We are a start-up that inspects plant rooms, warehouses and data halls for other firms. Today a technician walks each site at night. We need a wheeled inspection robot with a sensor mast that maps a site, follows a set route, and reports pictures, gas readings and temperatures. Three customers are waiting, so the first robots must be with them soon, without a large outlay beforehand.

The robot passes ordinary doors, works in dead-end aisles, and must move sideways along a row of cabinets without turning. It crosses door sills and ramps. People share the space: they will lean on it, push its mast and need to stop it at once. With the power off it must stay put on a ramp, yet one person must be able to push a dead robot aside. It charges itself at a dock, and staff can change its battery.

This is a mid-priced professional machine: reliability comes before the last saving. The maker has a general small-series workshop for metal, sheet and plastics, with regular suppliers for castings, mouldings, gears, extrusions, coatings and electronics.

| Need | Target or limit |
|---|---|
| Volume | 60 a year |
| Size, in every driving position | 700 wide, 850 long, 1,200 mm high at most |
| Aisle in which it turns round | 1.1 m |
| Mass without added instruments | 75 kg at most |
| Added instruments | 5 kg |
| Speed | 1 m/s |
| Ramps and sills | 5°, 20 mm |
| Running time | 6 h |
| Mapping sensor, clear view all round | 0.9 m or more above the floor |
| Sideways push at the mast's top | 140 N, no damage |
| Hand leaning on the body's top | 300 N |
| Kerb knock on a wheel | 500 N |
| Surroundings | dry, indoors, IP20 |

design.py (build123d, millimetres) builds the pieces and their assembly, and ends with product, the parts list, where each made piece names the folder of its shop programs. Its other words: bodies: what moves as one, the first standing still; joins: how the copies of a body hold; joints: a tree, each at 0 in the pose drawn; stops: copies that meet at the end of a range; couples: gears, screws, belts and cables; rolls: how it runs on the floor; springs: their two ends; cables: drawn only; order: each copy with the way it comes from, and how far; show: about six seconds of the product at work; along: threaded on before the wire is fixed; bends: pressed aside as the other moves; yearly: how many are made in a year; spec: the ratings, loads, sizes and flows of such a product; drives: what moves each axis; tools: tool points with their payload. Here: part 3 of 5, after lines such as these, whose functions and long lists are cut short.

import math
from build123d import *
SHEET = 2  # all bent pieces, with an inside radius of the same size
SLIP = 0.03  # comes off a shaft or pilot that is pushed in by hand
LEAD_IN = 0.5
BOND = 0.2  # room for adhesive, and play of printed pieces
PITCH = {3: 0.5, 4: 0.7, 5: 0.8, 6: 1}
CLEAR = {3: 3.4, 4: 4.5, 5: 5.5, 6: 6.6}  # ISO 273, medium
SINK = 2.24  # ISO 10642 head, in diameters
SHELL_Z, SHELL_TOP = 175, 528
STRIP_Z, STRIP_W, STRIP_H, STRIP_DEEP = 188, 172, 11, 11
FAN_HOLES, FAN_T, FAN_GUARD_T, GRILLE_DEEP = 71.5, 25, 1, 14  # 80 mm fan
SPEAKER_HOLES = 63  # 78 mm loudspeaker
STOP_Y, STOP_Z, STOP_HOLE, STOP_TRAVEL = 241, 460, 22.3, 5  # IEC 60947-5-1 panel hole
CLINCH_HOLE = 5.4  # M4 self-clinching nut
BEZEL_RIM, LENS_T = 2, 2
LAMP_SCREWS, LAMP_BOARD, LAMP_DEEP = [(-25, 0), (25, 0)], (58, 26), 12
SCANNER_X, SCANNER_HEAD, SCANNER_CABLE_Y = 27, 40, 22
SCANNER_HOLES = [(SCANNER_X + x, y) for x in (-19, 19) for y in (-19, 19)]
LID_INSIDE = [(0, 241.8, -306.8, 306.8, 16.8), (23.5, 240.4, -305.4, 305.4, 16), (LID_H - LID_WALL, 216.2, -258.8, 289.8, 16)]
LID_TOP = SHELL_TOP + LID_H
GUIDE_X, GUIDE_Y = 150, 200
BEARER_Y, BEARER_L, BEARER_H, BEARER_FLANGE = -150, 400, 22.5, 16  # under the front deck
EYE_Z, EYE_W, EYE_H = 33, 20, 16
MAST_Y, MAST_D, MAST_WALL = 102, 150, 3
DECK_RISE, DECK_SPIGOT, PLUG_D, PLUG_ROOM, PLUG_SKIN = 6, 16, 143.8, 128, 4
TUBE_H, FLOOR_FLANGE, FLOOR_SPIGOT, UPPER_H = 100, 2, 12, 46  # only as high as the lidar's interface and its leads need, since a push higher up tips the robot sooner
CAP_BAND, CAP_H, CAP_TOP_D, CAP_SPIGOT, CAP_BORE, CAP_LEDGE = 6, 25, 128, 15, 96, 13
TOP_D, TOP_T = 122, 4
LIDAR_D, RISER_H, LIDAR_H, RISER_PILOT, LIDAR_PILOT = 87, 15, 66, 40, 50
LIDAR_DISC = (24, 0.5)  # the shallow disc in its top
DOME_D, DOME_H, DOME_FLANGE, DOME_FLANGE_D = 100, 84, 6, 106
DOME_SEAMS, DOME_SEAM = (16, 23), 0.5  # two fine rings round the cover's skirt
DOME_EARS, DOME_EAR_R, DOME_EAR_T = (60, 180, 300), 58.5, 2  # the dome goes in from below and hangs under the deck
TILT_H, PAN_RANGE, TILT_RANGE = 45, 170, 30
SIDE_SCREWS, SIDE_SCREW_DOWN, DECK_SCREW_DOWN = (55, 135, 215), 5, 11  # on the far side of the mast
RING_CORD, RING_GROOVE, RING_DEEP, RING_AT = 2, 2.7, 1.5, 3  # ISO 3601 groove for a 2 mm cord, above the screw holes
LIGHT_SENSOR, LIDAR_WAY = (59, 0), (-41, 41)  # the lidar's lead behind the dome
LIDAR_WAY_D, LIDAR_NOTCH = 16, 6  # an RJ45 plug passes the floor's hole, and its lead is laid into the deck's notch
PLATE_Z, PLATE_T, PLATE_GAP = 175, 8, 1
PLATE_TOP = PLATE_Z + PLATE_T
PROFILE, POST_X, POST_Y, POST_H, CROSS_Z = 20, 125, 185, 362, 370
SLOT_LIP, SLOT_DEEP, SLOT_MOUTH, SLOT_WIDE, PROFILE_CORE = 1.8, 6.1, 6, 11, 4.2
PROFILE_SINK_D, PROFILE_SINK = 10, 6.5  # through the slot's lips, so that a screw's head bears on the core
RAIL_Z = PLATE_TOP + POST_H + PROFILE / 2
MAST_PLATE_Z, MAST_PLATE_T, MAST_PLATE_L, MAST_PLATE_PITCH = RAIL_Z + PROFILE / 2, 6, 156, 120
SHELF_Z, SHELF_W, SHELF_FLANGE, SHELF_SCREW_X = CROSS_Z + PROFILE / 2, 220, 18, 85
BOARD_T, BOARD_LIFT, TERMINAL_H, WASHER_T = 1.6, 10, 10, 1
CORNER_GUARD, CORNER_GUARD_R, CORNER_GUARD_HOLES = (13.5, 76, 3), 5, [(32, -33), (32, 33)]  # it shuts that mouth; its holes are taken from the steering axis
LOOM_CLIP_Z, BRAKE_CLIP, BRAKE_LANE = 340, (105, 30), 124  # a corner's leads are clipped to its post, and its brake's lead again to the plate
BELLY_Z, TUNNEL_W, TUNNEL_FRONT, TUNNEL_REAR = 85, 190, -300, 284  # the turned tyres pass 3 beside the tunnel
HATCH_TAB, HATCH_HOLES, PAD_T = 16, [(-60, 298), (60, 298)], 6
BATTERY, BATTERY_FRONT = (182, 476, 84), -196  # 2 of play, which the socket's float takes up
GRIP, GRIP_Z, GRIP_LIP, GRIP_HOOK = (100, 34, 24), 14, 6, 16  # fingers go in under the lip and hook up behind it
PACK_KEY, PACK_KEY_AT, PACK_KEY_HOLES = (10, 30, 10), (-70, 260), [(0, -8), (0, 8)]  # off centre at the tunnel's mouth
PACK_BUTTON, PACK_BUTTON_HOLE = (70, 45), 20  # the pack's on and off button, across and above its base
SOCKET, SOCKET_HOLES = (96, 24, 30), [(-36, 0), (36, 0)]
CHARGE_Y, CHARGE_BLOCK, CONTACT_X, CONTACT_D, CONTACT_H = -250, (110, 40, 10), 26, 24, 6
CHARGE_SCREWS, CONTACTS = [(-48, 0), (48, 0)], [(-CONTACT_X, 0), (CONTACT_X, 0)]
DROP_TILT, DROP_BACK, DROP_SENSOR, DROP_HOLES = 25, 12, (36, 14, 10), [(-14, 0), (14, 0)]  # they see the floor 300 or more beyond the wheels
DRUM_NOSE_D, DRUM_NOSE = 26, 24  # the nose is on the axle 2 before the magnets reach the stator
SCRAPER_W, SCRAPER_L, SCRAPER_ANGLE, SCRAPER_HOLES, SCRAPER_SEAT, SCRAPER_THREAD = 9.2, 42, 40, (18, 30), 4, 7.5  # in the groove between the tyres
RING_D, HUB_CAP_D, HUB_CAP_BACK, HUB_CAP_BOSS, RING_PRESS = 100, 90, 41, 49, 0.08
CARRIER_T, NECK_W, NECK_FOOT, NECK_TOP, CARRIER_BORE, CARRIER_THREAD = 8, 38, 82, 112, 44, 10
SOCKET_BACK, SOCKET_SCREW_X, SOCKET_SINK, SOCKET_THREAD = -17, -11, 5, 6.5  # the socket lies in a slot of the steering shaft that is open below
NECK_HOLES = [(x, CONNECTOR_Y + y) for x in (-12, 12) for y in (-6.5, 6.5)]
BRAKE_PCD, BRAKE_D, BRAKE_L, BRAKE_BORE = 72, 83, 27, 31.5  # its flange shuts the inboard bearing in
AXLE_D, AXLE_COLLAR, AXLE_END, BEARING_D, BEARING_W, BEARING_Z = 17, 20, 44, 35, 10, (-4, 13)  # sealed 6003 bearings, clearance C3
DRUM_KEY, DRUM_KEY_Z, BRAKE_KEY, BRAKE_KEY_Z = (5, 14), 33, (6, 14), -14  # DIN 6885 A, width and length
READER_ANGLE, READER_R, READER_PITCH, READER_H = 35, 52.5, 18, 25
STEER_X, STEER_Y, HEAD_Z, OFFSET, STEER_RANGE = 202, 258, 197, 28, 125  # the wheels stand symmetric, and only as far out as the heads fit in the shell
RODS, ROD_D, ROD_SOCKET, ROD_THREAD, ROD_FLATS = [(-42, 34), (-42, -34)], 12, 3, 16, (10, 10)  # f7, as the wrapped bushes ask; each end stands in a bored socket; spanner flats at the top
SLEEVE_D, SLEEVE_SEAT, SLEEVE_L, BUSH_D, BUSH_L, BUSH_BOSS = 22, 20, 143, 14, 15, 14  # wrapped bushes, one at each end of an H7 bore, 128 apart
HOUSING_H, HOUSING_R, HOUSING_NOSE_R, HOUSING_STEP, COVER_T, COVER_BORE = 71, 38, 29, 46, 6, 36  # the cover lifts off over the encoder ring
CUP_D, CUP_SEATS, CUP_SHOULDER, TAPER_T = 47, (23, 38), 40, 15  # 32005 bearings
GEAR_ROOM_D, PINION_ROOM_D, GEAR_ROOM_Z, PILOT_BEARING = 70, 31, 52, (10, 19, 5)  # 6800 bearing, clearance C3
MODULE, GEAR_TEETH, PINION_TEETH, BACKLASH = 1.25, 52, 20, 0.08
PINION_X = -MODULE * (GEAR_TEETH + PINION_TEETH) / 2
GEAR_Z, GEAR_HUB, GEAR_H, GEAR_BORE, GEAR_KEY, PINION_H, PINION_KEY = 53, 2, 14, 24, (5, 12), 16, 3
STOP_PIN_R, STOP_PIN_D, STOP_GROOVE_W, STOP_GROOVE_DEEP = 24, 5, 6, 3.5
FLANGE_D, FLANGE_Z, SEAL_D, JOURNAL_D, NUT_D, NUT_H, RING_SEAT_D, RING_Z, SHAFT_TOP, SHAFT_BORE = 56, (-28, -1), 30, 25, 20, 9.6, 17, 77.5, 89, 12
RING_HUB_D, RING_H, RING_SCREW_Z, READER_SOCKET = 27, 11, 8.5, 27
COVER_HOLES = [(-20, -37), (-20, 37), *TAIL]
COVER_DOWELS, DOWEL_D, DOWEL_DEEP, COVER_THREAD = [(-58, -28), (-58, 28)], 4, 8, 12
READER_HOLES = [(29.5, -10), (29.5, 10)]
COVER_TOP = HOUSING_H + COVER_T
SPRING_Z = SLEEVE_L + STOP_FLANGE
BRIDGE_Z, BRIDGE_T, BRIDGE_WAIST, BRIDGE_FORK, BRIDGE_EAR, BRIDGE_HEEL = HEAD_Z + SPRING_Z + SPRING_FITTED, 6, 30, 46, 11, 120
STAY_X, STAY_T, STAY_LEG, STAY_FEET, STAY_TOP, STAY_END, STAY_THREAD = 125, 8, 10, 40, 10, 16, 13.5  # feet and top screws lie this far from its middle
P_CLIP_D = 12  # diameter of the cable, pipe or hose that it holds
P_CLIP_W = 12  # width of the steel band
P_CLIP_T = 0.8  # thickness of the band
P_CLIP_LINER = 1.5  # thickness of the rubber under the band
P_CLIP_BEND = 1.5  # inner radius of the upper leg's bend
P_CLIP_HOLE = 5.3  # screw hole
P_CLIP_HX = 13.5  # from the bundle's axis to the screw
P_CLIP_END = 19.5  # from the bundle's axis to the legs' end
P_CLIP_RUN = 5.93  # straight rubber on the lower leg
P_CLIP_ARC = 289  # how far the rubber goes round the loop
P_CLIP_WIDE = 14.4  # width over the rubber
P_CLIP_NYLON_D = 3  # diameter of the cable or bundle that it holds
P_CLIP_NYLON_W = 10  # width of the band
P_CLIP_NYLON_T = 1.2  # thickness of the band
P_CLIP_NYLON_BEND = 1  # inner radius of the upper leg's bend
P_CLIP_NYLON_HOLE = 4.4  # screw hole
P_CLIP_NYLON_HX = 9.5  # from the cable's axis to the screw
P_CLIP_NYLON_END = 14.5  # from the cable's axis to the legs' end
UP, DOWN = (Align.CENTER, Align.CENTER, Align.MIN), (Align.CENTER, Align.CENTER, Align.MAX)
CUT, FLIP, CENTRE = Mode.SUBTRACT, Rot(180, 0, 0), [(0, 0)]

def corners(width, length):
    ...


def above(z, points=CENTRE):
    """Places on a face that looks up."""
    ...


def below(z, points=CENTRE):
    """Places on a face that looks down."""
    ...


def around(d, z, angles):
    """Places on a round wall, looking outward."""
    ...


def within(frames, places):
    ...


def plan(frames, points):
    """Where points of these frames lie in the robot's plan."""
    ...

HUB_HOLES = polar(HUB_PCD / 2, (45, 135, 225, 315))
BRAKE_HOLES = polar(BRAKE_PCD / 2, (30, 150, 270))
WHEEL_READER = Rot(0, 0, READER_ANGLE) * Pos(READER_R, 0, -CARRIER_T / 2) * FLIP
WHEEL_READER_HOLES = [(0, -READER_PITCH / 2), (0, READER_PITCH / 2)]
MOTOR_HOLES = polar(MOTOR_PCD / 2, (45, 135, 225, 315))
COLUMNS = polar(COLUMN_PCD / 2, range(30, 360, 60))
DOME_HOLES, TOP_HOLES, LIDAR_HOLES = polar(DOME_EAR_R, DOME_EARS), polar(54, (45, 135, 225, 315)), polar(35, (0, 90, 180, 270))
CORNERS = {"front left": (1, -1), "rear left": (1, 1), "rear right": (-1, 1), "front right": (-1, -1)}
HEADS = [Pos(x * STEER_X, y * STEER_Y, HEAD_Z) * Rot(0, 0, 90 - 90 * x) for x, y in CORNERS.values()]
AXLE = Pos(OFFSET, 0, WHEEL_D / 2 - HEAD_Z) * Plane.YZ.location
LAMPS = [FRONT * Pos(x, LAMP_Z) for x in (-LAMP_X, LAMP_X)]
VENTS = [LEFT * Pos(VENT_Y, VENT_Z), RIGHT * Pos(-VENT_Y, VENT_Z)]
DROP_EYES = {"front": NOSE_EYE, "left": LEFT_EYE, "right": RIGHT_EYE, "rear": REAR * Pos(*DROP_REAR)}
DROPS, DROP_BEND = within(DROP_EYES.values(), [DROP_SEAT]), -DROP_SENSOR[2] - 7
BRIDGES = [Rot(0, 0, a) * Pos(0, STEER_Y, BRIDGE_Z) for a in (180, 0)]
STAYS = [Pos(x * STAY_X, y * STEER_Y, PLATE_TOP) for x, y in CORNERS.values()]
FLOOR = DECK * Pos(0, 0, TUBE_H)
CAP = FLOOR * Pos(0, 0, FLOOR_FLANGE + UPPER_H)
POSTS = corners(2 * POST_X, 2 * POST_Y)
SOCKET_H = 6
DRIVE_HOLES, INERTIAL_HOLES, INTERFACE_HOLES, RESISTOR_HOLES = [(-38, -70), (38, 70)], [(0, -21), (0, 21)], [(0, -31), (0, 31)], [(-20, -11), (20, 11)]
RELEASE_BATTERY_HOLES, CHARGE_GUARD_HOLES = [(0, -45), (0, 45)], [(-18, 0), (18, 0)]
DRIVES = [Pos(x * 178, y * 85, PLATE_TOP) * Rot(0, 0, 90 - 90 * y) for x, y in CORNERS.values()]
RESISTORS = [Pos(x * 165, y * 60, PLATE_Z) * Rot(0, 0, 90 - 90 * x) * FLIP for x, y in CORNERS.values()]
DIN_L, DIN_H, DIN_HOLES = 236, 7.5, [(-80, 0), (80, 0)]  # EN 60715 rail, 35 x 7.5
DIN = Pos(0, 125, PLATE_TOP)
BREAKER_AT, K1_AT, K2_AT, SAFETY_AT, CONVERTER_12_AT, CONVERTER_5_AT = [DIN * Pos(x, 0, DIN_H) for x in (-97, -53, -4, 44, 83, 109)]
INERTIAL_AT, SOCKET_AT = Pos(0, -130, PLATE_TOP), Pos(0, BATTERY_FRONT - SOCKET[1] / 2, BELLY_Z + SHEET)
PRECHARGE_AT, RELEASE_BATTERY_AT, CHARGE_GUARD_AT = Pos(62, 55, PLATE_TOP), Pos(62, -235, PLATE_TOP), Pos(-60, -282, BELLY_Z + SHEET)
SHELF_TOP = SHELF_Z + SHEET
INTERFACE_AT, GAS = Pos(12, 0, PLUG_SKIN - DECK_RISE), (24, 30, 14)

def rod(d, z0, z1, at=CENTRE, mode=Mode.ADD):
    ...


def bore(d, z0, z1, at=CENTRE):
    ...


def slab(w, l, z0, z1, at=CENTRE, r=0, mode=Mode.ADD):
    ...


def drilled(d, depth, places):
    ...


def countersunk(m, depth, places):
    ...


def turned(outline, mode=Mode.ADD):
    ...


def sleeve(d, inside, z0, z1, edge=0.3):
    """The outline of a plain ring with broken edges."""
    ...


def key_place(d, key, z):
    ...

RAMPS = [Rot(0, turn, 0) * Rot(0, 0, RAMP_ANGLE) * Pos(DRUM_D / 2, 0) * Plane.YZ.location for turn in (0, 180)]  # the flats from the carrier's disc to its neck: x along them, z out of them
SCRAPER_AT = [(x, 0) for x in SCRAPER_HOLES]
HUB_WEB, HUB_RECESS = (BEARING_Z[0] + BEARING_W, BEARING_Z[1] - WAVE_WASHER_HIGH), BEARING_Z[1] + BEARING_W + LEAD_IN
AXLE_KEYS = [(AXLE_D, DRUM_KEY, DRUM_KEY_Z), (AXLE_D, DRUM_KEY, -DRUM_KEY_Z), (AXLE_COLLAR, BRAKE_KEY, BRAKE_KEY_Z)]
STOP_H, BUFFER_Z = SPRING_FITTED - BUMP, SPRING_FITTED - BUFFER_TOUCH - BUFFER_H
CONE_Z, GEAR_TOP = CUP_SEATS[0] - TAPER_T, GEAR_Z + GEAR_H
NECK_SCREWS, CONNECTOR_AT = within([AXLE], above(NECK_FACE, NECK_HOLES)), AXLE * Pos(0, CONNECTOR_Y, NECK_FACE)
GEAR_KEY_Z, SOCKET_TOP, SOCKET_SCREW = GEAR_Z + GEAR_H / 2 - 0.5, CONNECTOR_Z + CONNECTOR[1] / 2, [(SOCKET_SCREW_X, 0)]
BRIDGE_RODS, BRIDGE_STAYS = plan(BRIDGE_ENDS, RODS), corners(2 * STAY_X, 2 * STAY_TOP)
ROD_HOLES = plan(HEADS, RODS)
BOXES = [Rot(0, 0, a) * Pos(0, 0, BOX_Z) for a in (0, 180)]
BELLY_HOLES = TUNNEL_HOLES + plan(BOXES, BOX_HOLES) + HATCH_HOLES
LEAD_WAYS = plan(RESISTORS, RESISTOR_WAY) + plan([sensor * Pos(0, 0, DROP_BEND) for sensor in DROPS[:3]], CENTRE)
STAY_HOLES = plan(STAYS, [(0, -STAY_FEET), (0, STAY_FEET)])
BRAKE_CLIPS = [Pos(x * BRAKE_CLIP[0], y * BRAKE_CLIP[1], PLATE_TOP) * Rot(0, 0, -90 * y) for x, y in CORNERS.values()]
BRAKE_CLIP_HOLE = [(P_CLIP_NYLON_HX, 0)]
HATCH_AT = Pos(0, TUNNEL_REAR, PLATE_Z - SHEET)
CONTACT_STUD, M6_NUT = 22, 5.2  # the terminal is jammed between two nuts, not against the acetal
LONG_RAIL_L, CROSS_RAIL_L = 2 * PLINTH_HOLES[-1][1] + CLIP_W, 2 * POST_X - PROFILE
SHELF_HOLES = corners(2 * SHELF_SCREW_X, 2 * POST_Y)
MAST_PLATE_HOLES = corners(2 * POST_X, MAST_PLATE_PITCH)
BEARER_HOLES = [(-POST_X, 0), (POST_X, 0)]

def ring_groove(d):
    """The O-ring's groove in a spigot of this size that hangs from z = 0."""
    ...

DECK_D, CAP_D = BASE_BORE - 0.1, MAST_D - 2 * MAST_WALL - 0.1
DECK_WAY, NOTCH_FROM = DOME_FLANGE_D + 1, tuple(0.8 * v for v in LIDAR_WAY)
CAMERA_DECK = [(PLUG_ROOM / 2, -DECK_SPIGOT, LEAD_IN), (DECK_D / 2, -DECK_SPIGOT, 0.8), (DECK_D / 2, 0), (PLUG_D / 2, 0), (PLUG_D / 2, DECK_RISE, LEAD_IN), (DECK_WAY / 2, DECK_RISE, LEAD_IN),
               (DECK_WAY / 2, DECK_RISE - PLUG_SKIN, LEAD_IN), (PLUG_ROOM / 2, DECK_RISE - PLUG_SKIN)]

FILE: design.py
def make_camera_deck():
    with BuildPart() as deck:
        turned(CAMERA_DECK)
        turned(ring_groove(DECK_D), CUT)
        drilled(3, 7, around(DECK_D, -DECK_SCREW_DOWN, SIDE_SCREWS))
        bore(3, 0, DECK_RISE, DOME_HOLES)
        bore(5, 0, DECK_RISE, [LIGHT_SENSOR])
        with BuildSketch():
            SlotArc(Edge.make_line(NOTCH_FROM, LIDAR_WAY), LIDAR_NOTCH)
        extrude(amount=DECK_RISE, mode=CUT)
    return deck.part


TUBE_SEAT, TUBE_BORE = PLUG_D / 2 + BOND, MAST_D / 2 - MAST_WALL  # the ends are bored, to leave a line of elastic adhesive whatever the tube's bore
CLEAR_TUBE = [(TUBE_SEAT, 0, 0.3), (MAST_D / 2, 0, 0.3), (MAST_D / 2, TUBE_H, 0.3), (TUBE_SEAT, TUBE_H, 0.3), (TUBE_SEAT, TUBE_H - DECK_RISE - 1), (TUBE_BORE, TUBE_H - DECK_RISE - 2),
              (TUBE_BORE, DECK_RISE + 2), (TUBE_SEAT, DECK_RISE + 1)]
UPPER_HOUSING = sleeve(MAST_D, 2 * TUBE_BORE, 0, UPPER_H)
HOUSING_FLOOR = [(0, -DECK_RISE), (PLUG_D / 2, -DECK_RISE, LEAD_IN), (PLUG_D / 2, 0), (MAST_D / 2, 0), (MAST_D / 2, FLOOR_FLANGE), (PLUG_D / 2, FLOOR_FLANGE), (PLUG_D / 2, FLOOR_FLANGE + FLOOR_SPIGOT, LEAD_IN),
                 (PLUG_ROOM / 2 + 4, FLOOR_FLANGE + FLOOR_SPIGOT, LEAD_IN), (PLUG_ROOM / 2 + 4, PLUG_SKIN - DECK_RISE), (0, PLUG_SKIN - DECK_RISE)]


def make_clear_tube():
    with BuildPart() as tube:
        turned(CLEAR_TUBE)
    return tube.part


def make_housing_floor():
    with BuildPart() as floor:
        turned(HOUSING_FLOOR)
        bore(LIDAR_WAY_D, -DECK_RISE, 0, [LIDAR_WAY])
        bore(3, -DECK_RISE, 0, plan([INTERFACE_AT], INTERFACE_HOLES))
        drilled(3, 5, around(PLUG_D, FLOOR_FLANGE + SIDE_SCREW_DOWN, SIDE_SCREWS))
    return floor.part


UPPER_SCREWS = [place for z in (SIDE_SCREW_DOWN, UPPER_H - SIDE_SCREW_DOWN) for place in around(MAST_D, z, SIDE_SCREWS)]


def make_upper_housing():
    with BuildPart() as housing:
        turned(UPPER_HOUSING)
        countersunk(3, 4, UPPER_SCREWS)
    return housing.part


CAP_RING = [(PLUG_ROOM / 2, -CAP_SPIGOT, LEAD_IN), (CAP_D / 2, -CAP_SPIGOT, 0.8), (CAP_D / 2, 0), (MAST_D / 2, 0, 0.3), (MAST_D / 2, CAP_BAND), (CAP_TOP_D / 2, CAP_H), (TOP_D / 2, CAP_H, 0.3), (TOP_D / 2, CAP_H - TOP_T),
            (CAP_BORE / 2, CAP_H - TOP_T), (CAP_BORE / 2, CAP_LEDGE), (PLUG_ROOM / 2, CAP_LEDGE)]

def make_cap_ring():
    with BuildPart() as cap:
        turned(CAP_RING)
        drilled(3, 9, around(CAP_D, -SIDE_SCREW_DOWN, SIDE_SCREWS))
        bore(CLEAR[4], CAP_LEDGE, CAP_H, TOP_HOLES)
    return cap.part


def make_top_plate():
    with BuildPart() as plate:
        rod(TOP_D - 0.6, 0, TOP_T)
        bore(RISER_PILOT, 0, TOP_T)
        bore(4, 0, TOP_T, TOP_HOLES)
        bore(CLEAR[4], 0, TOP_T, LIDAR_HOLES)
    return plate.part


RISER = [(15, -3, LEAD_IN), (RISER_PILOT / 2 - 0.2, -3, LEAD_IN), (RISER_PILOT / 2 - 0.2, 0), (LIDAR_D / 2, 0, 0.3), (LIDAR_D / 2, RISER_H, LEAD_IN), (LIDAR_PILOT / 2, RISER_H, LEAD_IN), (LIDAR_PILOT / 2, 5), (15, 5)]


def make_lidar_riser():
    with BuildPart() as riser:
        turned(RISER)
        bore(CLEAR[4], 0, RISER_H, LIDAR_HOLES)
    return riser.part


# Bought sensors and electrics, to their outside sizes

def make_lidar():
    with BuildPart() as lidar:
        rod(LIDAR_D - 1, 0, LIDAR_H)
        fillet(lidar.edges().group_by(Axis.Z)[-1], 2)
        drilled(*LIDAR_DISC, above(LIDAR_H))
        rod(LIDAR_PILOT - 0.1, -2, 0)
        rod(14, -2 - SOCKET_H, -2)
        bore(4, 0, 8, LIDAR_HOLES)
    return lidar.part


DOME_FOOT = -PLUG_SKIN - DOME_EAR_T


def make_dome_base():
    with BuildPart() as base:
        turned([(0, DOME_FOOT), (DOME_FLANGE_D / 2, DOME_FOOT), (DOME_FLANGE_D / 2, DOME_FLANGE, 1.5), (24, DOME_FLANGE), (24, 16), (6.05, 16), (6.05, 8), (0, 8)])
        with BuildSketch(Plane.XY.offset(DOME_FOOT)):
            with Locations(*[Rot(0, 0, a) * Pos(DOME_EAR_R - 5, 0) for a in DOME_EARS]):
                SlotCenterToCenter(10, 9)
        extrude(amount=DOME_EAR_T)
        rod(12, DOME_FOOT - SOCKET_H, DOME_FOOT)
        bore(CLEAR[3], DOME_FOOT, -PLUG_SKIN, DOME_HOLES)
    return base.part


def make_dome_cover():
    r = DOME_D / 2
    with BuildPart() as cover:
        for radius, mode in ((r, Mode.ADD), (r - 2, CUT)):
            with BuildSketch(Plane.XZ):
                with BuildLine():
                    Polyline((0, DOME_H - r + radius), (0, DOME_FLANGE), (radius, DOME_FLANGE), (radius, DOME_H - r))
                    RadiusArc((radius, DOME_H - r), (0, DOME_H - r + radius), -radius)
                make_face()
            revolve(axis=Axis.Z, mode=mode)
        for z in DOME_SEAMS:
            turned([(r, z - DOME_SEAM), (r, z + DOME_SEAM), (r - DOME_SEAM, z)], CUT)
    return cover.part


def make_dome_yoke():
    with BuildPart() as yoke:
        rod(12, 8.1, 16.1)
        rod(48, 16.1, 20)
        slab(6, 20, 20, TILT_H + 10, [(-18.1, 0), (18.1, 0)])
        drilled(8.1, 60, around(60, TILT_H, [0]))
    return yoke.part


def make_dome_camera():
    with BuildPart() as camera:
        Box(30, 36, 26)
        Cylinder(4, 42, rotation=(0, 90, 0))
        with Locations((0, -20, 0)):
            Cylinder(10, 8, rotation=(90, 0, 0))
    return camera.part


def make_light_sensor():
    with BuildPart() as sensor:
        rod(4.9, -PLUG_SKIN - 2, 0)
        rod(7, 0, 5)
        with Locations((0, 0, 8)):
            Sphere(5)
    return sensor.part


def make_front_camera():
    with BuildPart() as camera:
        slab(EYE_W + 12, EYE_H + 12, -17, -5, r=2)
        slab(EYE_W - 2 * BOND, EYE_H - 2 * BOND, -5, -3, r=3)
        rod(12, -3, -1)
    return camera.part


def make_scanner():
    """It hangs head down: the optics look out under the pod."""
    with BuildPart() as scanner:
        slab(50, 50, SHEET, 61, [(SCANNER_X, 0)], 4)
        with Locations((SCANNER_X, 0, SHEET)):
            Cone(SCANNER_HEAD / 2 - 2, SCANNER_HEAD / 2, 11, align=DOWN)
        bore(3, SHEET, SHEET + 6, SCANNER_HOLES)
    return scanner.part


def make_drop_sensor():
    """It looks along +z."""
    w, h, deep = DROP_SENSOR
    with BuildPart() as sensor:
        slab(w, h, -3, 0, r=2)
        slab(20, h, -deep, 0, r=2)
        bore(CLEAR[3], -3, 0, DROP_HOLES)
    return sensor.part


def case(unit, foot=0):
    """A unit's case, on a base that is longer by two feet, with a keyed socket for each lead."""
    (w, l, h), sockets = unit
    slab(w, l - 2 * foot, 0, h, r=2)
    if foot:
        slab(w, l, 0, 3, r=2)
    slab(10, 12, h, h + SOCKET_H, list(sockets.values()))


def make_footed_unit(unit, holes, m):
    with BuildPart() as body:
        case(unit, 10)
        bore(CLEAR[m], 0, 3, holes)
    return body.part


def make_shelf_unit(unit, holes, fins=0):
    (w, l, h), _ = unit
    with BuildPart() as body:
        case(unit)
        bore(4, 0, 8, holes)
        if fins:
            slab(6, l - 30, h - 12, h, [((k - (fins - 1) / 2) * 12, 15) for k in range(fins)], mode=CUT)
    return body.part


def make_rail_unit(unit):
    """It stands on the mounting rail and snaps over its edges."""
    with BuildPart() as body:
        case(unit)
        with BuildSketch(Plane.YZ):
            for side in (-1, 1):
                Polygon(*[(side * y, z) for y, z in ((17.5, 0), (17.5, -1), (16.8, -1), (17.8, -4), (20, -4), (20, 0))][::side], align=None)
        extrude(amount=unit[0][0] / 2 - 2, both=True)
    return body.part


def make_din_rail():
    with BuildPart() as rail:
        slab(DIN_L, 27, 0, DIN_H)
        slab(DIN_L, 35, DIN_H - 1, DIN_H)
        slab(DIN_L, 25, 1, DIN_H, mode=CUT)
        bore(CLEAR[5], 0, 1, DIN_HOLES)
    return rail.part


def make_resistor():
    with BuildPart() as resistor:
        slab(50, 29, 0, 2)
        slab(50, 15, 0, 15)
        bore(CLEAR[3], 0, 2, RESISTOR_HOLES)
    return resistor.part


def make_battery():
    w, l, h = BATTERY
    with BuildPart() as battery:
        slab(w, l, 0, h, [(0, l / 2)], 5)
        slab(*GRIP[:2], GRIP_Z, GRIP_Z + GRIP[2], [(0, l - GRIP[1] / 2)], mode=CUT)
        slab(GRIP[0], GRIP[1] - GRIP_LIP, GRIP_Z, GRIP_Z + GRIP[2] + GRIP_HOOK, [(0, l - (GRIP[1] + GRIP_LIP) / 2)], mode=CUT)
        slab(PACK_KEY[0] + 4, l, 0, PACK_KEY[2] + 1, [(PACK_KEY_AT[0], l / 2)], mode=CUT)
        with Locations((PACK_BUTTON[0], l, PACK_BUTTON[1])):
            Cylinder(8, 3, rotation=(90, 0, 0))
    return battery.part


def make_battery_socket():
    with BuildPart() as socket:
        slab(*SOCKET[:2], 0, SOCKET[2], r=2)
        bore(4, 0, 10, SOCKET_HOLES)
    return socket.part


def make_block(w, l, h):
    with BuildPart() as block:
        slab(w, l, 0, h, r=min(2, w / 4, l / 4))
    return block.part


def make_fan():
    """It draws air in through the filter at z = 0 and blows it out past the struts."""
    with BuildPart() as fan:
        slab(80, 80, 0, FAN_T, r=4)
        bore(76.4, 0, FAN_T)
        rod(35, FAN_T - 4, FAN_T)
        slab(78, 4, FAN_T - 3, FAN_T)
        slab(4, 78, FAN_T - 3, FAN_T)
        bore(4.3, 0, FAN_T, corners(FAN_HOLES, FAN_HOLES))
    return fan.part


def make_fan_guard():
    with BuildPart() as guard:
        with BuildSketch():
            for r in range(39, 0, -7):
                Circle(r)
                Circle(r - 1.5, mode=CUT)
            for a in (-45, 45):
                Rectangle(FAN_HOLES * math.sqrt(2), 2, rotation=a)
            with Locations(*corners(FAN_HOLES, FAN_HOLES)):
                Circle(4)
                Circle(2.15, mode=CUT)
        extrude(amount=FAN_GUARD_T)
    return guard.part


def make_fan_rotor():
    with BuildPart() as rotor:
        rod(35, 2, FAN_T - 4)
        with PolarLocations(26, 7), Locations((0, 0, 11)):
            Box(21, 18, 1.2, rotation=(40, 0, 0))
    return rotor.part


def make_speaker():
    with BuildPart() as speaker:
        slab(78, 78, -2, 0, r=6)
        turned([(0, -2), (36, -2), (20, -22), (25, -22), (25, -36), (0, -36)])
        turned([(0, 0), (32, 0), (10, -12), (0, -10)], CUT)
        bore(4, -2, 0, corners(SPEAKER_HOLES, SPEAKER_HOLES))
    return speaker.part


STOP_CATCH = [(0, -20), (8.6, -20), (9.6, -17), (9, -17), (9, -14)]  # the contact block snaps over it


def make_stop_body():
    with BuildPart() as body:
        turned(STOP_CATCH + [(11, -14), (11, 0), (22, 0), (22, 14, 1), (8.1, 14), (8.1, 2), (0, 2)])
    return body.part


def make_stop_head():
    with BuildPart() as head:
        turned([(0, 2 + STOP_TRAVEL), (8, 2 + STOP_TRAVEL), (8, 14 + STOP_TRAVEL), (20, 14 + STOP_TRAVEL), (20, 40, 2), (15, 40), (14, 39), (0, 39)])
    return head.part


def make_stop_contacts():
    with BuildPart() as contacts:
        slab(30, 38, -47, -14, r=2)
        turned(STOP_CATCH + [(0, -14)], CUT)
    return contacts.part


def make_start_button():
    with BuildPart() as button:
        turned([(0, -30), (8.5, -30), (8.5, -16), (9.5, -16), (9.5, 0), (11, 0), (11, 2, 0.8), (8.5, 2), (7.5, 0), (7.2, 0), (7.2, 0.8, 0.3), (0, 0.8)])
    return button.part


# Standard parts

def make_screw(name):
    """ISO 4762, 7380, 10642 and 4026 socket screws and pan-head tapping screws, by their names."""
    kind, size = name.split()
    d, length = map(float, size.lstrip("M").split("x"))
    head, high = {"ISO4762": ({3: 5.5, 4: 7, 5: 8.5, 6: 10}.get(d), d), "ISO7380": (10.5 if d == 6 else 1.9 * d, 0.55 * d), "ISO10642": (SINK * d, 0), "ISO4026": (d, 0), "TAPPING": (1.89 * d, 0.83 * d)}[kind]
    tip = [(0, -length), (d / 2, -length, 0.12 * d)] if kind != "TAPPING" else [(0, -length), (0.1 * d, -length), (d / 2, 0.8 * d - length)]
    tops = {"ISO4762": [(d / 2, 0), (head / 2, 0), (head / 2, high, 0.1 * d)], "ISO10642": [(d / 2, (d - head) / 2), (head / 2, 0)], "ISO4026": [(d / 2, 0)],
            "ISO7380": [(d / 2, 0), (head / 2, 0), (head / 2, 0.15 * high), (0.38 * head, 0.65 * high), (0.22 * head, high)], "TAPPING": [(d / 2, 0), (head / 2, 0), (head / 2, 0.5 * high), (0.33 * head, high)]}
    with BuildPart() as screw:
        turned(tip + tops[kind] + [(0, high)])
        with BuildSketch(Plane.XY.offset(high)):
            RegularPolygon({"ISO4762": 0.4, "ISO4026": 0.25}.get(kind, 0.31) * d, 6, major_radius=False)
        extrude(amount=-0.4 * d, mode=CUT)
    return screw.part


def make_nut(d, flats, high):
    with BuildPart() as nut:
        with BuildSketch():
            RegularPolygon(flats / 2, 6, major_radius=False)
            Circle(d / 2, mode=CUT)
        extrude(amount=high)
    return nut.part


def make_standoff():
    with BuildPart() as standoff:
        add(make_nut(3, 5.5, BOARD_LIFT))
        rod(3, -6, BOARD_LIFT - 6)
    return standoff.part


# Bare ring terminal, 6 mm2, M6
LUG_HOLE = 6.4  # hole in the palm
LUG_B = 10  # palm width
LUG_T = 1.7  # palm thickness
LUG_L = 23  # length overall
LUG_TUBE = 5.5  # tube diameter
LUG_INNER = 3.8  # tube bore
LUG_BARREL = 8  # tube length for the crimp


def make_ring_terminal():
    end = LUG_L - LUG_B / 2
    with BuildPart() as lug:
        with BuildSketch():
            Circle(LUG_B / 2)
            with Locations((LUG_B / 4, 0)):
                Rectangle(LUG_B / 2 + 0.2, LUG_B)
            Circle(LUG_HOLE / 2, mode=Mode.SUBTRACT)
        extrude(amount=LUG_T)
        with BuildSketch(Plane.YZ.offset(LUG_B / 2)):  # the flat palm opens into the tube
            with Locations((0, LUG_T / 2)):
                RectangleRounded(LUG_B, LUG_T, 0.2 * LUG_T)
        with BuildSketch(Plane.YZ.offset(end - LUG_BARREL)):
            with Locations((0, LUG_TUBE / 2)):
                RectangleRounded(LUG_TUBE, LUG_TUBE, LUG_TUBE / 2 - 0.02)  # as good as round
        loft()
        with BuildSketch(Plane.YZ.offset(end - LUG_BARREL)):
            with Locations((0, LUG_TUBE / 2)):
                Circle(LUG_TUBE / 2)
        extrude(amount=LUG_BARREL)
        with BuildSketch(Plane.YZ.offset(end)):
            with Locations((0, LUG_TUBE / 2)):
                Circle(LUG_INNER / 2)
        extrude(amount=-LUG_BARREL, mode=Mode.SUBTRACT)
        with Locations((end - LUG_BARREL + 1.3, 0, LUG_TUBE)):
            Cylinder(0.8, LUG_TUBE, mode=Mode.SUBTRACT)  # to see that the wire is home
    return lug.part


def make_slot_nut():
    with BuildPart() as nut:
        with BuildSketch(Plane.YZ):
            Polygon((-2.9, 1), (-2.9, 0), (-5, 0), (-5, -1.4), (-3, -3.4), (3, -3.4), (5, -1.4), (5, 0), (2.9, 0), (2.9, 1), align=None)
        extrude(amount=5, both=True)
        bore(5, -4, 1)
    return nut.part


def make_clinch_nut():
    with BuildPart() as nut:
        turned([(2, -0.9), (CLINCH_HOLE / 2, -0.9), (CLINCH_HOLE / 2, 0), (3.95, 0), (3.95, 2), (2, 2)])
    return nut.part


def make_grommet(hole, inside, outside, wall, lip=2):
    """The wall lies under z = 0."""
    with BuildPart() as grommet:
        turned([(inside / 2, -wall - lip), (outside / 2, -wall - lip, 0.5), (outside / 2, -wall), (hole / 2, -wall), (hole / 2, 0), (outside / 2, 0), (outside / 2, lip, 0.5), (inside / 2, lip)])
    return grommet.part


RUBBER_GROMMET_HOLE = 16  # hole in the panel
RUBBER_GROMMET_T = 2  # panel thickness
RUBBER_GROMMET_BORE = 12  # bore, for the cable
RUBBER_GROMMET_OD = 21  # flange diameter
RUBBER_GROMMET_F = 2  # flange thickness, each side
RUBBER_GROMMET_H = 6  # height over all
RUBBER_GROMMET_SKIN = 0  # skin that closes the bore at the outer face, 0 if open


def make_pod_grommet():
    with BuildPart() as grommet:
        with Locations((0, 0, RUBBER_GROMMET_F / 2), (0, 0, -RUBBER_GROMMET_T - RUBBER_GROMMET_F / 2)):
            Cylinder(RUBBER_GROMMET_OD / 2, RUBBER_GROMMET_F)
        fillet(grommet.edges(), 0.4 * RUBBER_GROMMET_F)
        with Locations((0, 0, -RUBBER_GROMMET_T / 2)):
            Cylinder(RUBBER_GROMMET_HOLE / 2, RUBBER_GROMMET_T)  # the groove that the panel sits in
        with Locations((0, 0, RUBBER_GROMMET_F - RUBBER_GROMMET_SKIN)):
            Cylinder(RUBBER_GROMMET_BORE / 2, RUBBER_GROMMET_H - RUBBER_GROMMET_SKIN, align=(Align.CENTER, Align.CENTER, Align.MAX), mode=Mode.SUBTRACT)
        rims = grommet.edges().filter_by(GeomType.CIRCLE).filter_by(lambda e: abs(e.radius - RUBBER_GROMMET_BORE / 2) < 0.01).sort_by(Axis.Z)
        fillet(rims[:1] if RUBBER_GROMMET_SKIN else rims, 0.2 * RUBBER_GROMMET_F)
    return grommet.part


def make_p_clip_band():
    r, b = P_CLIP_D / 2 + P_CLIP_LINER + P_CLIP_T / 2, P_CLIP_BEND + P_CLIP_T / 2  # to the middle of the band: the loop, the upper leg's bend
    zl, zu = r + P_CLIP_T / 2, 1.5 * P_CLIP_T + 0.2
    fall = math.asin((zl - zu - b) / (r + b))
    xb = (r + b) * math.cos(fall)
    deg = math.degrees(fall)
    with BuildPart() as band:
        with BuildLine(Plane.XZ) as path:
            Line((P_CLIP_END, P_CLIP_T / 2), (0, P_CLIP_T / 2))
            CenterArc((0, zl), r, -90, -270 - deg)
            CenterArc((xb, zu + b), b, 180 - deg, 90 + deg)
            Line((xb, zu), (P_CLIP_END, zu))
        with BuildSketch(Plane(origin=(P_CLIP_END, 0, P_CLIP_T / 2), x_dir=(0, 1, 0), z_dir=(-1, 0, 0))):
            Rectangle(P_CLIP_W, P_CLIP_T)
        sweep(path=path.line)
        with Locations((P_CLIP_HX, 0)):
            Cylinder(P_CLIP_HOLE / 2, 10, mode=Mode.SUBTRACT)
        fillet(band.edges().filter_by(Axis.Z).group_by(Axis.X)[-1], 0.4 * P_CLIP_W)  # the legs' rounded ends
    return band.part


def make_p_clip_liner():
    r = P_CLIP_D / 2 + P_CLIP_LINER  # the band's inside
    zl = r + P_CLIP_T
    with BuildPart() as liner:
        with BuildSketch(Plane.YZ) as channel:  # a channel that grips the band's edges
            with Locations((0, (P_CLIP_T + P_CLIP_LINER - 0.8) / 2)):
                Rectangle(P_CLIP_WIDE, P_CLIP_T + P_CLIP_LINER + 0.8)
            with Locations((0, P_CLIP_T / 2)):
                Rectangle(P_CLIP_W + 0.1, P_CLIP_T + 0.1, mode=Mode.SUBTRACT)
            with Locations((0, -0.5)):
                Rectangle(P_CLIP_W - 4, 1.2, mode=Mode.SUBTRACT)
        extrude(amount=P_CLIP_RUN)
        revolve(channel.sketch, axis=Axis((0, 0, zl), (0, 1, 0)), revolution_arc=P_CLIP_ARC)
        split(bisect_by=Plane.XY)  # the screw presses the lips flat on the face below
    return liner.part


def make_p_clip_nylon_band():
    r, b = P_CLIP_NYLON_D / 2 + P_CLIP_NYLON_T / 2, P_CLIP_NYLON_BEND + P_CLIP_NYLON_T / 2  # to the middle of the band: the loop, the upper leg's bend
    zl, zu = r + P_CLIP_NYLON_T / 2, 1.5 * P_CLIP_NYLON_T + 0.2
    fall = math.asin((zl - zu - b) / (r + b))
    xb = (r + b) * math.cos(fall)
    deg = math.degrees(fall)
    with BuildPart() as band:
        with BuildLine(Plane.XZ) as path:
            Line((P_CLIP_NYLON_END, P_CLIP_NYLON_T / 2), (0, P_CLIP_NYLON_T / 2))
            CenterArc((0, zl), r, -90, -270 - deg)
            CenterArc((xb, zu + b), b, 180 - deg, 90 + deg)
            Line((xb, zu), (P_CLIP_NYLON_END, zu))
        with BuildSketch(Plane(origin=(P_CLIP_NYLON_END, 0, P_CLIP_NYLON_T / 2), x_dir=(0, 1, 0), z_dir=(-1, 0, 0))):
            Rectangle(P_CLIP_NYLON_W, P_CLIP_NYLON_T)
        sweep(path=path.line)
        with Locations((P_CLIP_NYLON_HX, 0)):
            Cylinder(P_CLIP_NYLON_HOLE / 2, 10, mode=Mode.SUBTRACT)
        fillet(band.edges().filter_by(Axis.Z).group_by(Axis.X)[-1], 0.4 * P_CLIP_NYLON_W)  # the legs' rounded ends
    return band.part


def make_insert():
    with BuildPart() as insert:
        rod(5, -6, 0)
        bore(4, -6, 0)
    return insert.part


def make_dowel(d, length):
    with BuildPart() as dowel:
        turned([(0, 0), (d / 2, 0, d / 10), (d / 2, length, d / 10), (0, length)])
    return dowel.part


def make_key(key):
    with BuildPart() as parallel:
        slab(key[1], key[0], 0, key[0], r=key[0] / 2)
    return parallel.part


def make_o_ring(inside):
    with BuildPart() as ring:
        Torus((inside + RING_CORD) / 2, RING_CORD / 2)
    return ring.part


# What each piece is, and where its copies stand

ALUMINIUM, BENT, PROFILED, PRINTED = "aluminium 6061-T6", "aluminium 5052-H32", "aluminium 6063-T6", "PA12"
ORANGE, BLACK, ANODISED, TYRE_BLACK, SILVER, PLASTIC, GREY = "#f76a0c paint", "#1b1b1d paint", "black anodised", "black rubber", "aluminium", "black plastic", "grey plastic"
HERE, BOTH = [Pos()], [Pos(), FLIP]


def made(material, finish, **more):
    return {"material": material, "finish": finish, **more}


def bought(name, finish=None, material=None, grams=None, threads=None):
    entry = {"bought": name, "finish": finish, "material": material, "grams": grams, "threads": threads}
    return {key: value for key, value in entry.items() if value}


def threads(d, z0, z1, at=CENTRE, pitch=None, male=False):
    return [{"male": male, "d": d, "pitch": pitch or PITCH[d], "from": [x, y, z0], "to": [x, y, z1]} for x, y in at]


def key_entry(key):
    return bought(f"parallel key DIN6885 A {key[0]} x {key[0]} x {key[1]}, steel C45", "steel", "steel C45", round(key[0] ** 2 * key[1] * 0.007, 1))


def on_axle(places):
    return within([AXLE], places)


TAPER, GEARMOTOR = "taper roller bearing 32005, 25 x 47 x 15", "brushless servo motor 24 V 80 W with 20:1 planetary gearbox and encoder, 42 mm"
HUB_MOTOR, BRAKE = "frameless outer-rotor motor 128 x 18, 24 V, 200 W peak, 1.2 N m/A, 27 slots and 30 poles, with Hall board and thermistor", "spring-applied brake 5 N m, 24 V 11 W, holds open from 8 V, bore 20, 83 x 27"
DOME_UNIT, STOP_UNIT = "pan and tilt dome camera, 100 mm, PoE 12 W, with servo motors", "latching emergency stop button, 22 mm bush, 40 mm head, pull release"
FAN_UNIT, P_CLIP = "case fan 80 x 80 x 25, 12 V 2 W, closed corners", "P-clip 12 mm, band 12 wide, rubber-lined steel, M5"
BUTTON, BUTTON_NUT = "stainless push button 19 mm, momentary, 5 A", "slotted round panel nut M19x1, 24 wide, 3 thick, brass"
SLOT_NUT, PILLAR = "T-slot nut M5 for 20 mm profile, slide-in", "brass board pillar M3 x 10, male and female"
PILLAR_THREADS = threads(3, -0.75, -6, male=True) + threads(3, BOARD_LIFT, BOARD_LIFT - 6)
TAPERS = below(CUP_SEATS[0]) + above(CUP_SEATS[1])
PINION, PILOT_Z = Pos(PINION_X, 0) * Rot(0, 0, 180 / PINION_TEETH), GEAR_ROOM_Z - PILOT_BEARING[2]
WHEEL_BEARINGS = [Pos(0, 0, z) for z in BEARING_Z]
BRAKE_AT = below(-CARRIER_T / 2)
RING_SCREW_THREAD = [{"male": False, "d": 3, "pitch": PITCH[3], "from": [0, RING_HUB_D / 2, RING_SCREW_Z], "to": [0, RING_SEAT_D / 2, RING_SCREW_Z]}]

# One corner module, link by link; the wheel's pieces stand in the axle's frame
HEAD = {
    "Steering housing": (made(ALUMINIUM, SILVER), HERE),
    "Guide sleeve": (made(ALUMINIUM, SILVER), above(0, RODS)),
    "Stop sleeve": (made("steel C45", "blackened steel"), above(SPRING_Z, RODS)),
    "Bump stop": (made("TPU", "yellow rubber"), above(SPRING_Z + BUFFER_Z, RODS)),
    "Steering cover": (made(ALUMINIUM, SILVER), above(HOUSING_H)),
    "Taper bearing cup": (bought(TAPER, "ground steel", "bearing steel 100Cr6", 36), TAPERS),
    "Shaft seal": (bought("rotary shaft seal 30 x 47 x 7, type A, nbr", TYRE_BLACK, "rubber NBR", 16), above(0.5)),
    "Guide bush": (bought("wrapped composite bush 12 x 14 x 15", "tin-plated steel", "mild steel strip with sintered bronze and PTFE lining", 4.6), [place for at in RODS for place in above(SLEEVE_L - BUSH_L, [at]) + below(BUSH_L, [at])]),
    "Pinion bearing outer ring": (bought("BEARING 6800"), [PINION * Pos(0, 0, PILOT_Z)]),
    "Cover dowel": (bought("ISO2338 4x12"), above(HOUSING_H - DOWEL_DEEP, COVER_DOWELS)),
    "Cover screw": (bought("ISO4762 M4x16"), above(COVER_TOP, COVER_HOLES)),
    "Steering motor": (bought(GEARMOTOR, BLACK, "steel and aluminium", 920, threads(4, 0, 8, MOTOR_HOLES)), above(COVER_TOP, [(PINION_X, 0)])),
    "Motor screw": (bought("ISO10642 M4x12"), within([Pos(PINION_X, 0)], below(HOUSING_H, MOTOR_HOLES))),
    "Steering encoder reader": (bought("absolute magnetic encoder read head, 17 bit, 5 V, SSI", PLASTIC, "PBT-GF30", 8), above(COVER_TOP)),
    "Steering reader screw": (bought("ISO4762 M3x12"), above(COVER_TOP + 7, READER_HOLES)),
}
ROTOR = {
    "Steering motor shaft": (bought(GEARMOTOR, "ground steel", "steel", 30), [PINION * Pos(0, 0, COVER_TOP)]),
    "Pinion": (made("alloy steel 42CrMo4", "steel"), [PINION * Pos(0, 0, GEAR_ROOM_Z)]),
    "Pinion bearing inner ring": (bought("BEARING 6800"), [PINION * Pos(0, 0, PILOT_Z)]),
}
ARM = {
    "Steering shaft": (made("steel C45", "blackened steel"), HERE),
    "Taper bearing cone": (bought(TAPER, "ground steel", "bearing steel 100Cr6", 74), TAPERS),
    "Gear key": (key_entry(GEAR_KEY), [key_place(GEAR_BORE, GEAR_KEY, GEAR_KEY_Z)]),
    "Steering gear": (made("alloy steel 42CrMo4", "steel"), above(GEAR_Z)),
    "Stop pin": (bought("hardened dowel pin 5 m6 x 16, steel, ISO 8734", "ground steel", "hardened steel, 60 HRC", 2.5), above(HOUSING_H + STOP_GROOVE_DEEP - 0.5 - 16, [(STOP_PIN_R, 0)])),
    "Lock nut": (bought("self-locking bearing nut GUK M20x1, 32 x 9.6, nylon insert", "zinc steel", "steel C45", 30, threads(NUT_D, 0, NUT_H, pitch=1)), above(GEAR_TOP)),
    "Steering encoder ring": (bought("magnetic encoder ring 17 x 34 on a set-screw hub, two tracks", "dark grey plastic", "ferrite on steel", 32, RING_SCREW_THREAD), above(RING_Z)),
    "Encoder ring screw": (bought("ISO4026 M3x5"), around(RING_SEAT_D - SLIP + 10, RING_Z + RING_SCREW_Z, [90])),
    "Lead bush": (made(PRINTED, PLASTIC), above(SHAFT_TOP)),
    "Neck collar": (made(PRINTED, PLASTIC), HERE),
    "Wheel socket": (bought("sealed blind-mate socket, 3 power and 12 signal contacts, 10 A, with torsion-rated leads", PLASTIC, "PA6-GF30", 12), HERE),
    "Wheel socket screw": (bought("ISO4762 M3x20"), below(FLANGE_Z[0] + SOCKET_SINK, SOCKET_SCREW)),
    "Carrier": (made("aluminium 7075-T6", ANODISED), [AXLE]),
    "Neck screw": (bought("ISO10642 M5x25", "blackened steel"), on_axle(above(CARRIER_T / 2, NECK_HOLES))),
    "Wheel plug": (bought("sealed blind-mate plug, 3 power and 12 signal contacts, 10 A", PLASTIC, "PA6-GF30", 6), [CONNECTOR_AT]),
    "Lead potting": (bought("neutral-cure silicone potting compound", "grey rubber", "silicone", 1.2), [AXLE]),
    "Cable guard": (made(PRINTED, PLASTIC), [AXLE]),
    "Scraper": (made(PRINTED, PLASTIC), on_axle(RAMPS)),
    "Scraper screw": (bought("ISO4762 M3x10", "blackened steel"), on_axle(within(RAMPS, above(SCRAPER_SEAT, SCRAPER_AT)))),
    "Stator hub": (made(ALUMINIUM, SILVER), [AXLE]),
    "Hub screw": (bought("ISO10642 M5x16"), on_axle(below(-CARRIER_T / 2, HUB_HOLES))),
    "Stator stack": (bought(HUB_MOTOR, "dark grey paint", "electrical steel M270-35A", 520), [AXLE]),
    "Stator windings": (bought(HUB_MOTOR, "copper", "copper", 330), [AXLE]),
    "Hall board": (bought(HUB_MOTOR, "green plastic", "FR4", 4), [AXLE]),
    "Wheel bearing outer ring": (bought("BEARING 6003"), on_axle(WHEEL_BEARINGS)),
    "Wave washer": ({**bought("wave spring washer for bearing 6202, 34.6 x 29 x 0.4, 60 N", "bright steel", "spring steel", 0.878), "flexible": True}, on_axle(above(HUB_WEB[1]))),
    "Brake": (bought(BRAKE, "zinc steel", "steel", 500), on_axle(BRAKE_AT)),
    "Brake screw": (bought("ISO4762 M4x30"), on_axle(below(4.5 - CARRIER_T / 2 - BRAKE_L, BRAKE_HOLES))),
    "Wheel encoder reader": (bought("incremental magnetic encoder read head, 4096 counts, 5 V", PLASTIC, "PBT-GF30", 10), on_axle([WHEEL_READER])),
    "Wheel reader screw": (bought("ISO4762 M3x25"), on_axle(within([WHEEL_READER], above(READER_H - 6, WHEEL_READER_HOLES)))),
}
WHEEL = {
    "Axle": (made("steel C45", "steel"), HERE),
    "Wheel bearing inner ring": (bought("BEARING 6003"), WHEEL_BEARINGS),
    "Bearing spacer": (made(ALUMINIUM, SILVER), above(BEARING_Z[0] + BEARING_W)),
    "Shim": (bought("shim ring 17 x 24 x 1, steel, DIN 988", "steel", "steel", 1.8), above(DRUM_NOSE - 1)),
    "Drum key": (key_entry(DRUM_KEY), [key_place(*key) for key in AXLE_KEYS[:2]]),
    "Brake key": (key_entry(BRAKE_KEY), [key_place(*AXLE_KEYS[2])]),
    "Brake rotor": (bought(BRAKE, "dark grey paint", "steel with friction lining", 70), BRAKE_AT),
    "Drum": (made(ALUMINIUM, ANODISED), BOTH),
    "Magnet ring": (bought(HUB_MOTOR, "nickel", "steel and NdFeB", 290), HERE),
    "Wheel encoder ring": (bought("magnetic encoder ring 121 x 128 x 8, inside track", "dark grey plastic", "elastomer ferrite", 38), [FLIP]),
    "Tyre": (made("rubber NR", TYRE_BLACK), BOTH),
    "Hub cap": (made(ALUMINIUM, ANODISED), BOTH),
    "Trim ring": (made(ALUMINIUM, "polished aluminium"), BOTH),
    "Cap screw": (bought("ISO10642 M6x16", "blackened steel"), within(BOTH, above(HUB_CAP_BOSS))),
}

CHARGE_AT, PACK_KEY_SEAT, BEARER_AT = Pos(0, CHARGE_Y, BELLY_Z - CHARGE_BLOCK[2]), Pos(*PACK_KEY_AT, BELLY_Z + SHEET), Pos(0, BEARER_Y, MAST_PLATE_Z)
LUGS = [CHARGE_AT * Rot(0, 0, a) * Pos(CONTACT_X, 0, CHARGE_BLOCK[2] + M6_NUT) for a in (180, 0)]
MAST_PLATE_AT, LID_AT, PLINTH_AT = Pos(0, MAST_Y, MAST_PLATE_Z), Pos(0, 0, SHELL_TOP), Pos(0, 0, LID_TOP)
TOP_AT = CAP * Pos(0, 0, CAP_H)

LIDAR_AT, FLOOR_TOP, ANTENNA, STATUS_LED, STRIP_LED = TOP_AT * Pos(0, 0, RISER_H), FLOOR * Pos(0, 0, PLUG_SKIN - DECK_RISE), (12, 80, 0.5), (8, 28, 3), (STRIP_W - 10, 8, 2)
BEHIND = Pos(0, 0, -SHEET - 2) * FLIP  # the back of a bezel's flange
FAN_AT, SPEAKER_AT = VENTS[0] * Pos(0, 0, -GRILLE_DEEP) * FLIP, VENTS[1] * Pos(0, 0, -GRILLE_DEEP)
LAMP_BOARDS = within(LAMPS, above(-LAMP_DEEP - BOARD_T))
FAN_SCREWS = corners(FAN_HOLES, FAN_HOLES)
LID_GUIDES = [LID_AT * Rot(0, 0, a) * Pos(wall, side * at) for a, wall, at in zip((0, 90, 180, 270), (LID_INSIDE[0][1], LID_INSIDE[0][3]) * 2, (GUIDE_Y, GUIDE_X) * 2) for side in (-1, 1)]
CORNER_GUARDS = within(HEADS, above(PLATE_TOP - HEAD_Z))
LOOM_CLIPS = [Plane((x * (POST_X + PROFILE / 2), y * (POST_Y - P_CLIP_HX), LOOM_CLIP_Z), (0, y, 0), (x, 0, 0)).location for x, y in CORNERS.values()]
LOOM_CLIP_LEGS, BRAKE_CLIP_LEGS, M4_WASHER_T = 2 * P_CLIP_T + BOND, 2 * P_CLIP_NYLON_T + BOND, 0.8

FRAME = {
    "Base plate": (made(ALUMINIUM, ANODISED), above(PLATE_Z)),
    "Battery grommet": (bought("grommet for a 40 mm hole in an 8 mm wall, bore 32", TYRE_BLACK, "rubber EPDM", 9), above(PLATE_TOP, plan([SOCKET_AT], CENTRE))),
    "Plate grommet": (bought("grommet for a 10 mm hole in an 8 mm wall, bore 6.5", TYRE_BLACK, "rubber EPDM", 0.9), above(PLATE_TOP, LEAD_WAYS)),
    "Guide rod": (made("hardened shaft steel", "ground steel"), above(PLATE_TOP - ROD_SOCKET, ROD_HOLES)),
    "Rod foot screw": (bought("ISO10642 M6x16"), below(PLATE_Z, ROD_HOLES)),
    "Droop pad": (made("TPU", "yellow rubber"), above(PLATE_TOP, ROD_HOLES)),
    "Spring": (made("spring steel", "blackened steel"), within(HEADS, above(SPRING_Z, RODS))),
    "Bridge": (made(ALUMINIUM, SILVER), BRIDGES),
    "Bridge stay": (made(ALUMINIUM, SILVER), [stay * Plane.YZ.offset(-STAY_T / 2).location for stay in STAYS]),
    "Stay foot screw": (bought("ISO10642 M4x20"), below(PLATE_Z, STAY_HOLES)),
    "Stay top screw": (bought("ISO4762 M4x16"), within(BRIDGES, above(BRIDGE_T, BRIDGE_STAYS))),
    "Rod top screw": (bought("ISO4762 M6x16"), above(BRIDGE_Z + BRIDGE_T, ROD_HOLES)),
    "Corner guard": (made(PRINTED, PLASTIC), CORNER_GUARDS),
    "Corner guard screw": (bought("ISO4762 M3x10"), within(CORNER_GUARDS, above(CORNER_GUARD[2], CORNER_GUARD_HOLES))),
    "Battery tunnel": (made(BENT, BLACK), above(BELLY_Z)),
    "Side box": (made(BENT, BLACK), BOXES),
    "Belly screw": (bought("ISO7380 M5x8", "blackened steel"), below(PLATE_Z - SHEET, BELLY_HOLES[:-2])),
    "Hatch": (made(BENT, BLACK), [HATCH_AT]),
    "Hatch pad": (made("foam", "black foam"), [Pos(0, TUNNEL_REAR, BELLY_Z + 21) * Rot(90, 0, 0)]),
    "Hatch screw": (bought("ISO7380 M5x8", "blackened steel"), below(PLATE_Z - SHEET, HATCH_HOLES)),
    "Battery": (bought("LiFePO4 battery pack 25.6 V 55 Ah with BMS protection, CAN gauge, thermistor, 80 A fuse, on and off button, finger grip and key groove", "blue plastic", "cells in an aluminium case", 12400), above(BELLY_Z + SHEET, [(0, BATTERY_FRONT)])),
    "Battery socket": (bought("floating blind-mate battery connector 75 A, with charge and CAN terminals", PLASTIC, "PA6-GF30", 90, threads(4, 0, 10, SOCKET_HOLES)), [SOCKET_AT]),
    "Socket screw": (bought("ISO7380 M4x10", "blackened steel"), within([SOCKET_AT], below(-SHEET, SOCKET_HOLES))),
    "Battery key": (made(PRINTED, PLASTIC), [PACK_KEY_SEAT]),
    "Battery key screw": (bought("TAPPING 2.9x9.5", "blackened steel"), within([PACK_KEY_SEAT], below(-SHEET, PACK_KEY_HOLES))),
    "Charge block": (made("acetal (POM)", PLASTIC), [CHARGE_AT]),
    "Charge contact": (made("brass C360", "nickel"), within([CHARGE_AT], above(0, CONTACTS))),
    "Contact nut": (bought("ISO4032 M6"), within([CHARGE_AT], above(CHARGE_BLOCK[2], CONTACTS))),
    "Ring terminal": (bought("bare ring terminal 6 mm2, M6", "tin", "copper, tinned", 2.1), LUGS),
    "Terminal nut": (bought("ISO4035 M6"), within(LUGS, above(LUG_T))),
    "Charge block screw": (bought("ISO7380 M4x10"), within([CHARGE_AT], above(CHARGE_BLOCK[2] + SHEET, CHARGE_SCREWS))),
    "Charge guard": (bought("ideal diode module with electronic fuse, 40 V 20 A", SILVER, "aluminium", 40, threads(4, 0, 8, CHARGE_GUARD_HOLES)), [CHARGE_GUARD_AT]),
    "Charge guard screw": (bought("ISO7380 M4x8", "blackened steel"), within([CHARGE_GUARD_AT], below(-SHEET, CHARGE_GUARD_HOLES))),
    "Drop sensor mount": (made(PRINTED, PLASTIC), list(DROP_EYES.values())),
    "Drop sensor window": (made("acrylic", PLASTIC), within(DROP_EYES.values(), above(-LENS_T))),
    "Drop sensor": (bought("time-of-flight floor sensor, 8 zones over 60 degrees, 24 V 0.5 W, switching output", PLASTIC, "ABS", 12), DROPS),
    "Drop sensor screw": (bought("TAPPING 2.9x9.5"), within(DROPS, below(-3, DROP_HOLES))),
    "Braking resistor": (bought("aluminium-housed braking resistor 3.3 ohm 50 W", "gold", "aluminium", 35), RESISTORS),
    "Resistor screw": (bought("ISO4762 M3x8"), within(RESISTORS, above(2, RESISTOR_HOLES))),
    "Post": (made(PROFILED, SILVER), [Pos(x, y, PLATE_TOP) * Rot(0, 0, 180 * (x < 0)) for x, y in POSTS]),
    "Post screw": (bought("ISO10642 M5x20"), below(PLATE_Z, POSTS)),
    "Loom clip nut": (bought(SLOT_NUT, "zinc steel", "mild steel", 2.5, threads(5, 1, -3.4)), within(LOOM_CLIPS, [Pos(P_CLIP_HX, 0, -SLOT_LIP) * Rot(0, 0, 90)])),
    "Loom clip": (bought(P_CLIP, "zinc steel", "zinc steel", 5.9), LOOM_CLIPS),
    "Loom clip liner": ({**bought(P_CLIP, TYRE_BLACK, "rubber", 1.3), "flexible": True}, LOOM_CLIPS),
    "Loom clip washer": (bought("ISO7089 M5"), within(LOOM_CLIPS, [Pos(P_CLIP_HX, 0, LOOM_CLIP_LEGS)])),
    "Loom clip screw": (bought("ISO7380 M5x8"), within(LOOM_CLIPS, [Pos(P_CLIP_HX, 0, LOOM_CLIP_LEGS + WASHER_T)])),
    "Brake lead clip": ({**bought("nylon P-clip 3 mm, 10 wide, M4, black", PLASTIC, "pa6", 0.5), "flexible": True}, BRAKE_CLIPS),
    "Brake clip washer": (bought("ISO7089 M4"), within(BRAKE_CLIPS, above(BRAKE_CLIP_LEGS, BRAKE_CLIP_HOLE))),
    "Brake clip screw": (bought("ISO7380 M4x10"), within(BRAKE_CLIPS, above(BRAKE_CLIP_LEGS + M4_WASHER_T, BRAKE_CLIP_HOLE))),
    "Cross rail": (made(PROFILED, SILVER), [Pos(-CROSS_RAIL_L / 2, y, CROSS_Z) * Rot(0, 90, 0) for y in (-POST_Y, POST_Y)]),
    "Cross rail screw": (bought("ISO4762 M5x25"), [Pos(x, y, CROSS_Z) * Rot(0, math.copysign(90, x), 0) * Pos(0, 0, PROFILE / 2 - PROFILE_SINK) for x, y in POSTS]),
    "Long rail": (made(PROFILED, SILVER), [Plane((x, -LONG_RAIL_L / 2, RAIL_Z), (0, 0, 1), (0, 1, 0)).location for x in (-POST_X, POST_X)]),
    "Long rail screw": (bought("ISO4762 M5x25"), above(MAST_PLATE_Z - PROFILE_SINK, POSTS)),
    "Shelf nut": (bought(SLOT_NUT, "zinc steel", "mild steel", 2.5, threads(5, 1, -3.4)), above(SHELF_Z - SLOT_LIP, SHELF_HOLES)),
    "Mast plate nut": (bought(SLOT_NUT, "zinc steel", "mild steel", 2.5, threads(5, 1, -3.4)), [place * Rot(0, 0, 90) for place in within([MAST_PLATE_AT], above(-SLOT_LIP, MAST_PLATE_HOLES))]),
    "Shelf": (made(BENT, SILVER), above(SHELF_Z)),
    "Shelf washer": (bought("ISO7089 M5"), above(SHELF_TOP, SHELF_HOLES)),
    "Shelf screw": (bought("ISO7380 M5x8"), above(SHELF_TOP + WASHER_T, SHELF_HOLES)),
    "Mast plate": (made(ALUMINIUM, SILVER), [MAST_PLATE_AT]),
    "Mast plate washer": (bought("ISO7089 M5"), within([MAST_PLATE_AT], above(MAST_PLATE_T, MAST_PLATE_HOLES))),
    "Mast plate screw": (bought("ISO4762 M5x12"), within([MAST_PLATE_AT], above(MAST_PLATE_T + WASHER_T, MAST_PLATE_HOLES))),
    "Mast column": (made(ALUMINIUM, SILVER), within([MAST_PLATE_AT], above(MAST_PLATE_T, COLUMNS))),
    "Column screw": (bought("ISO4762 M5x16"), within([MAST_PLATE_AT], below(0, COLUMNS))),
    "Bearer nut": (bought(SLOT_NUT, "zinc steel", "mild steel", 2.5, threads(5, 1, -3.4)), [place * Rot(0, 0, 90) for place in within([BEARER_AT], above(-SLOT_LIP, BEARER_HOLES))]),
    "Lid bearer": (made(BENT, SILVER), [BEARER_AT]),
    "Bearer washer": (bought("ISO7089 M5"), within([BEARER_AT], above(SHEET, BEARER_HOLES))),
    "Bearer screw": (bought("ISO7380 M5x8"), within([BEARER_AT], above(SHEET + WASHER_T, BEARER_HOLES))),

    "Servo drive": (bought("two-axis servo drive 24 V, 15 A rated and 30 A peak, CANopen Safety, separate logic supply, STO, brake output and chopper", "dark grey paint", "aluminium", 450), DRIVES),
    "Drive screw": (bought("ISO4762 M4x10"), within(DRIVES, above(3, DRIVE_HOLES))),
    "Mounting rail": (bought("DIN rail EN 60715, 35 x 7.5, 236 long", "zinc steel", "galvanised steel DX51D", 78), [DIN]),
    "Mounting rail screw": (bought("ISO7380 M5x8"), within([DIN], above(1, DIN_HOLES))),
    "Main breaker": (bought("DC circuit breaker 63 A, 2 poles, main switch, clips on a DIN rail", "white plastic", "PA6 V0", 240), [BREAKER_AT]),
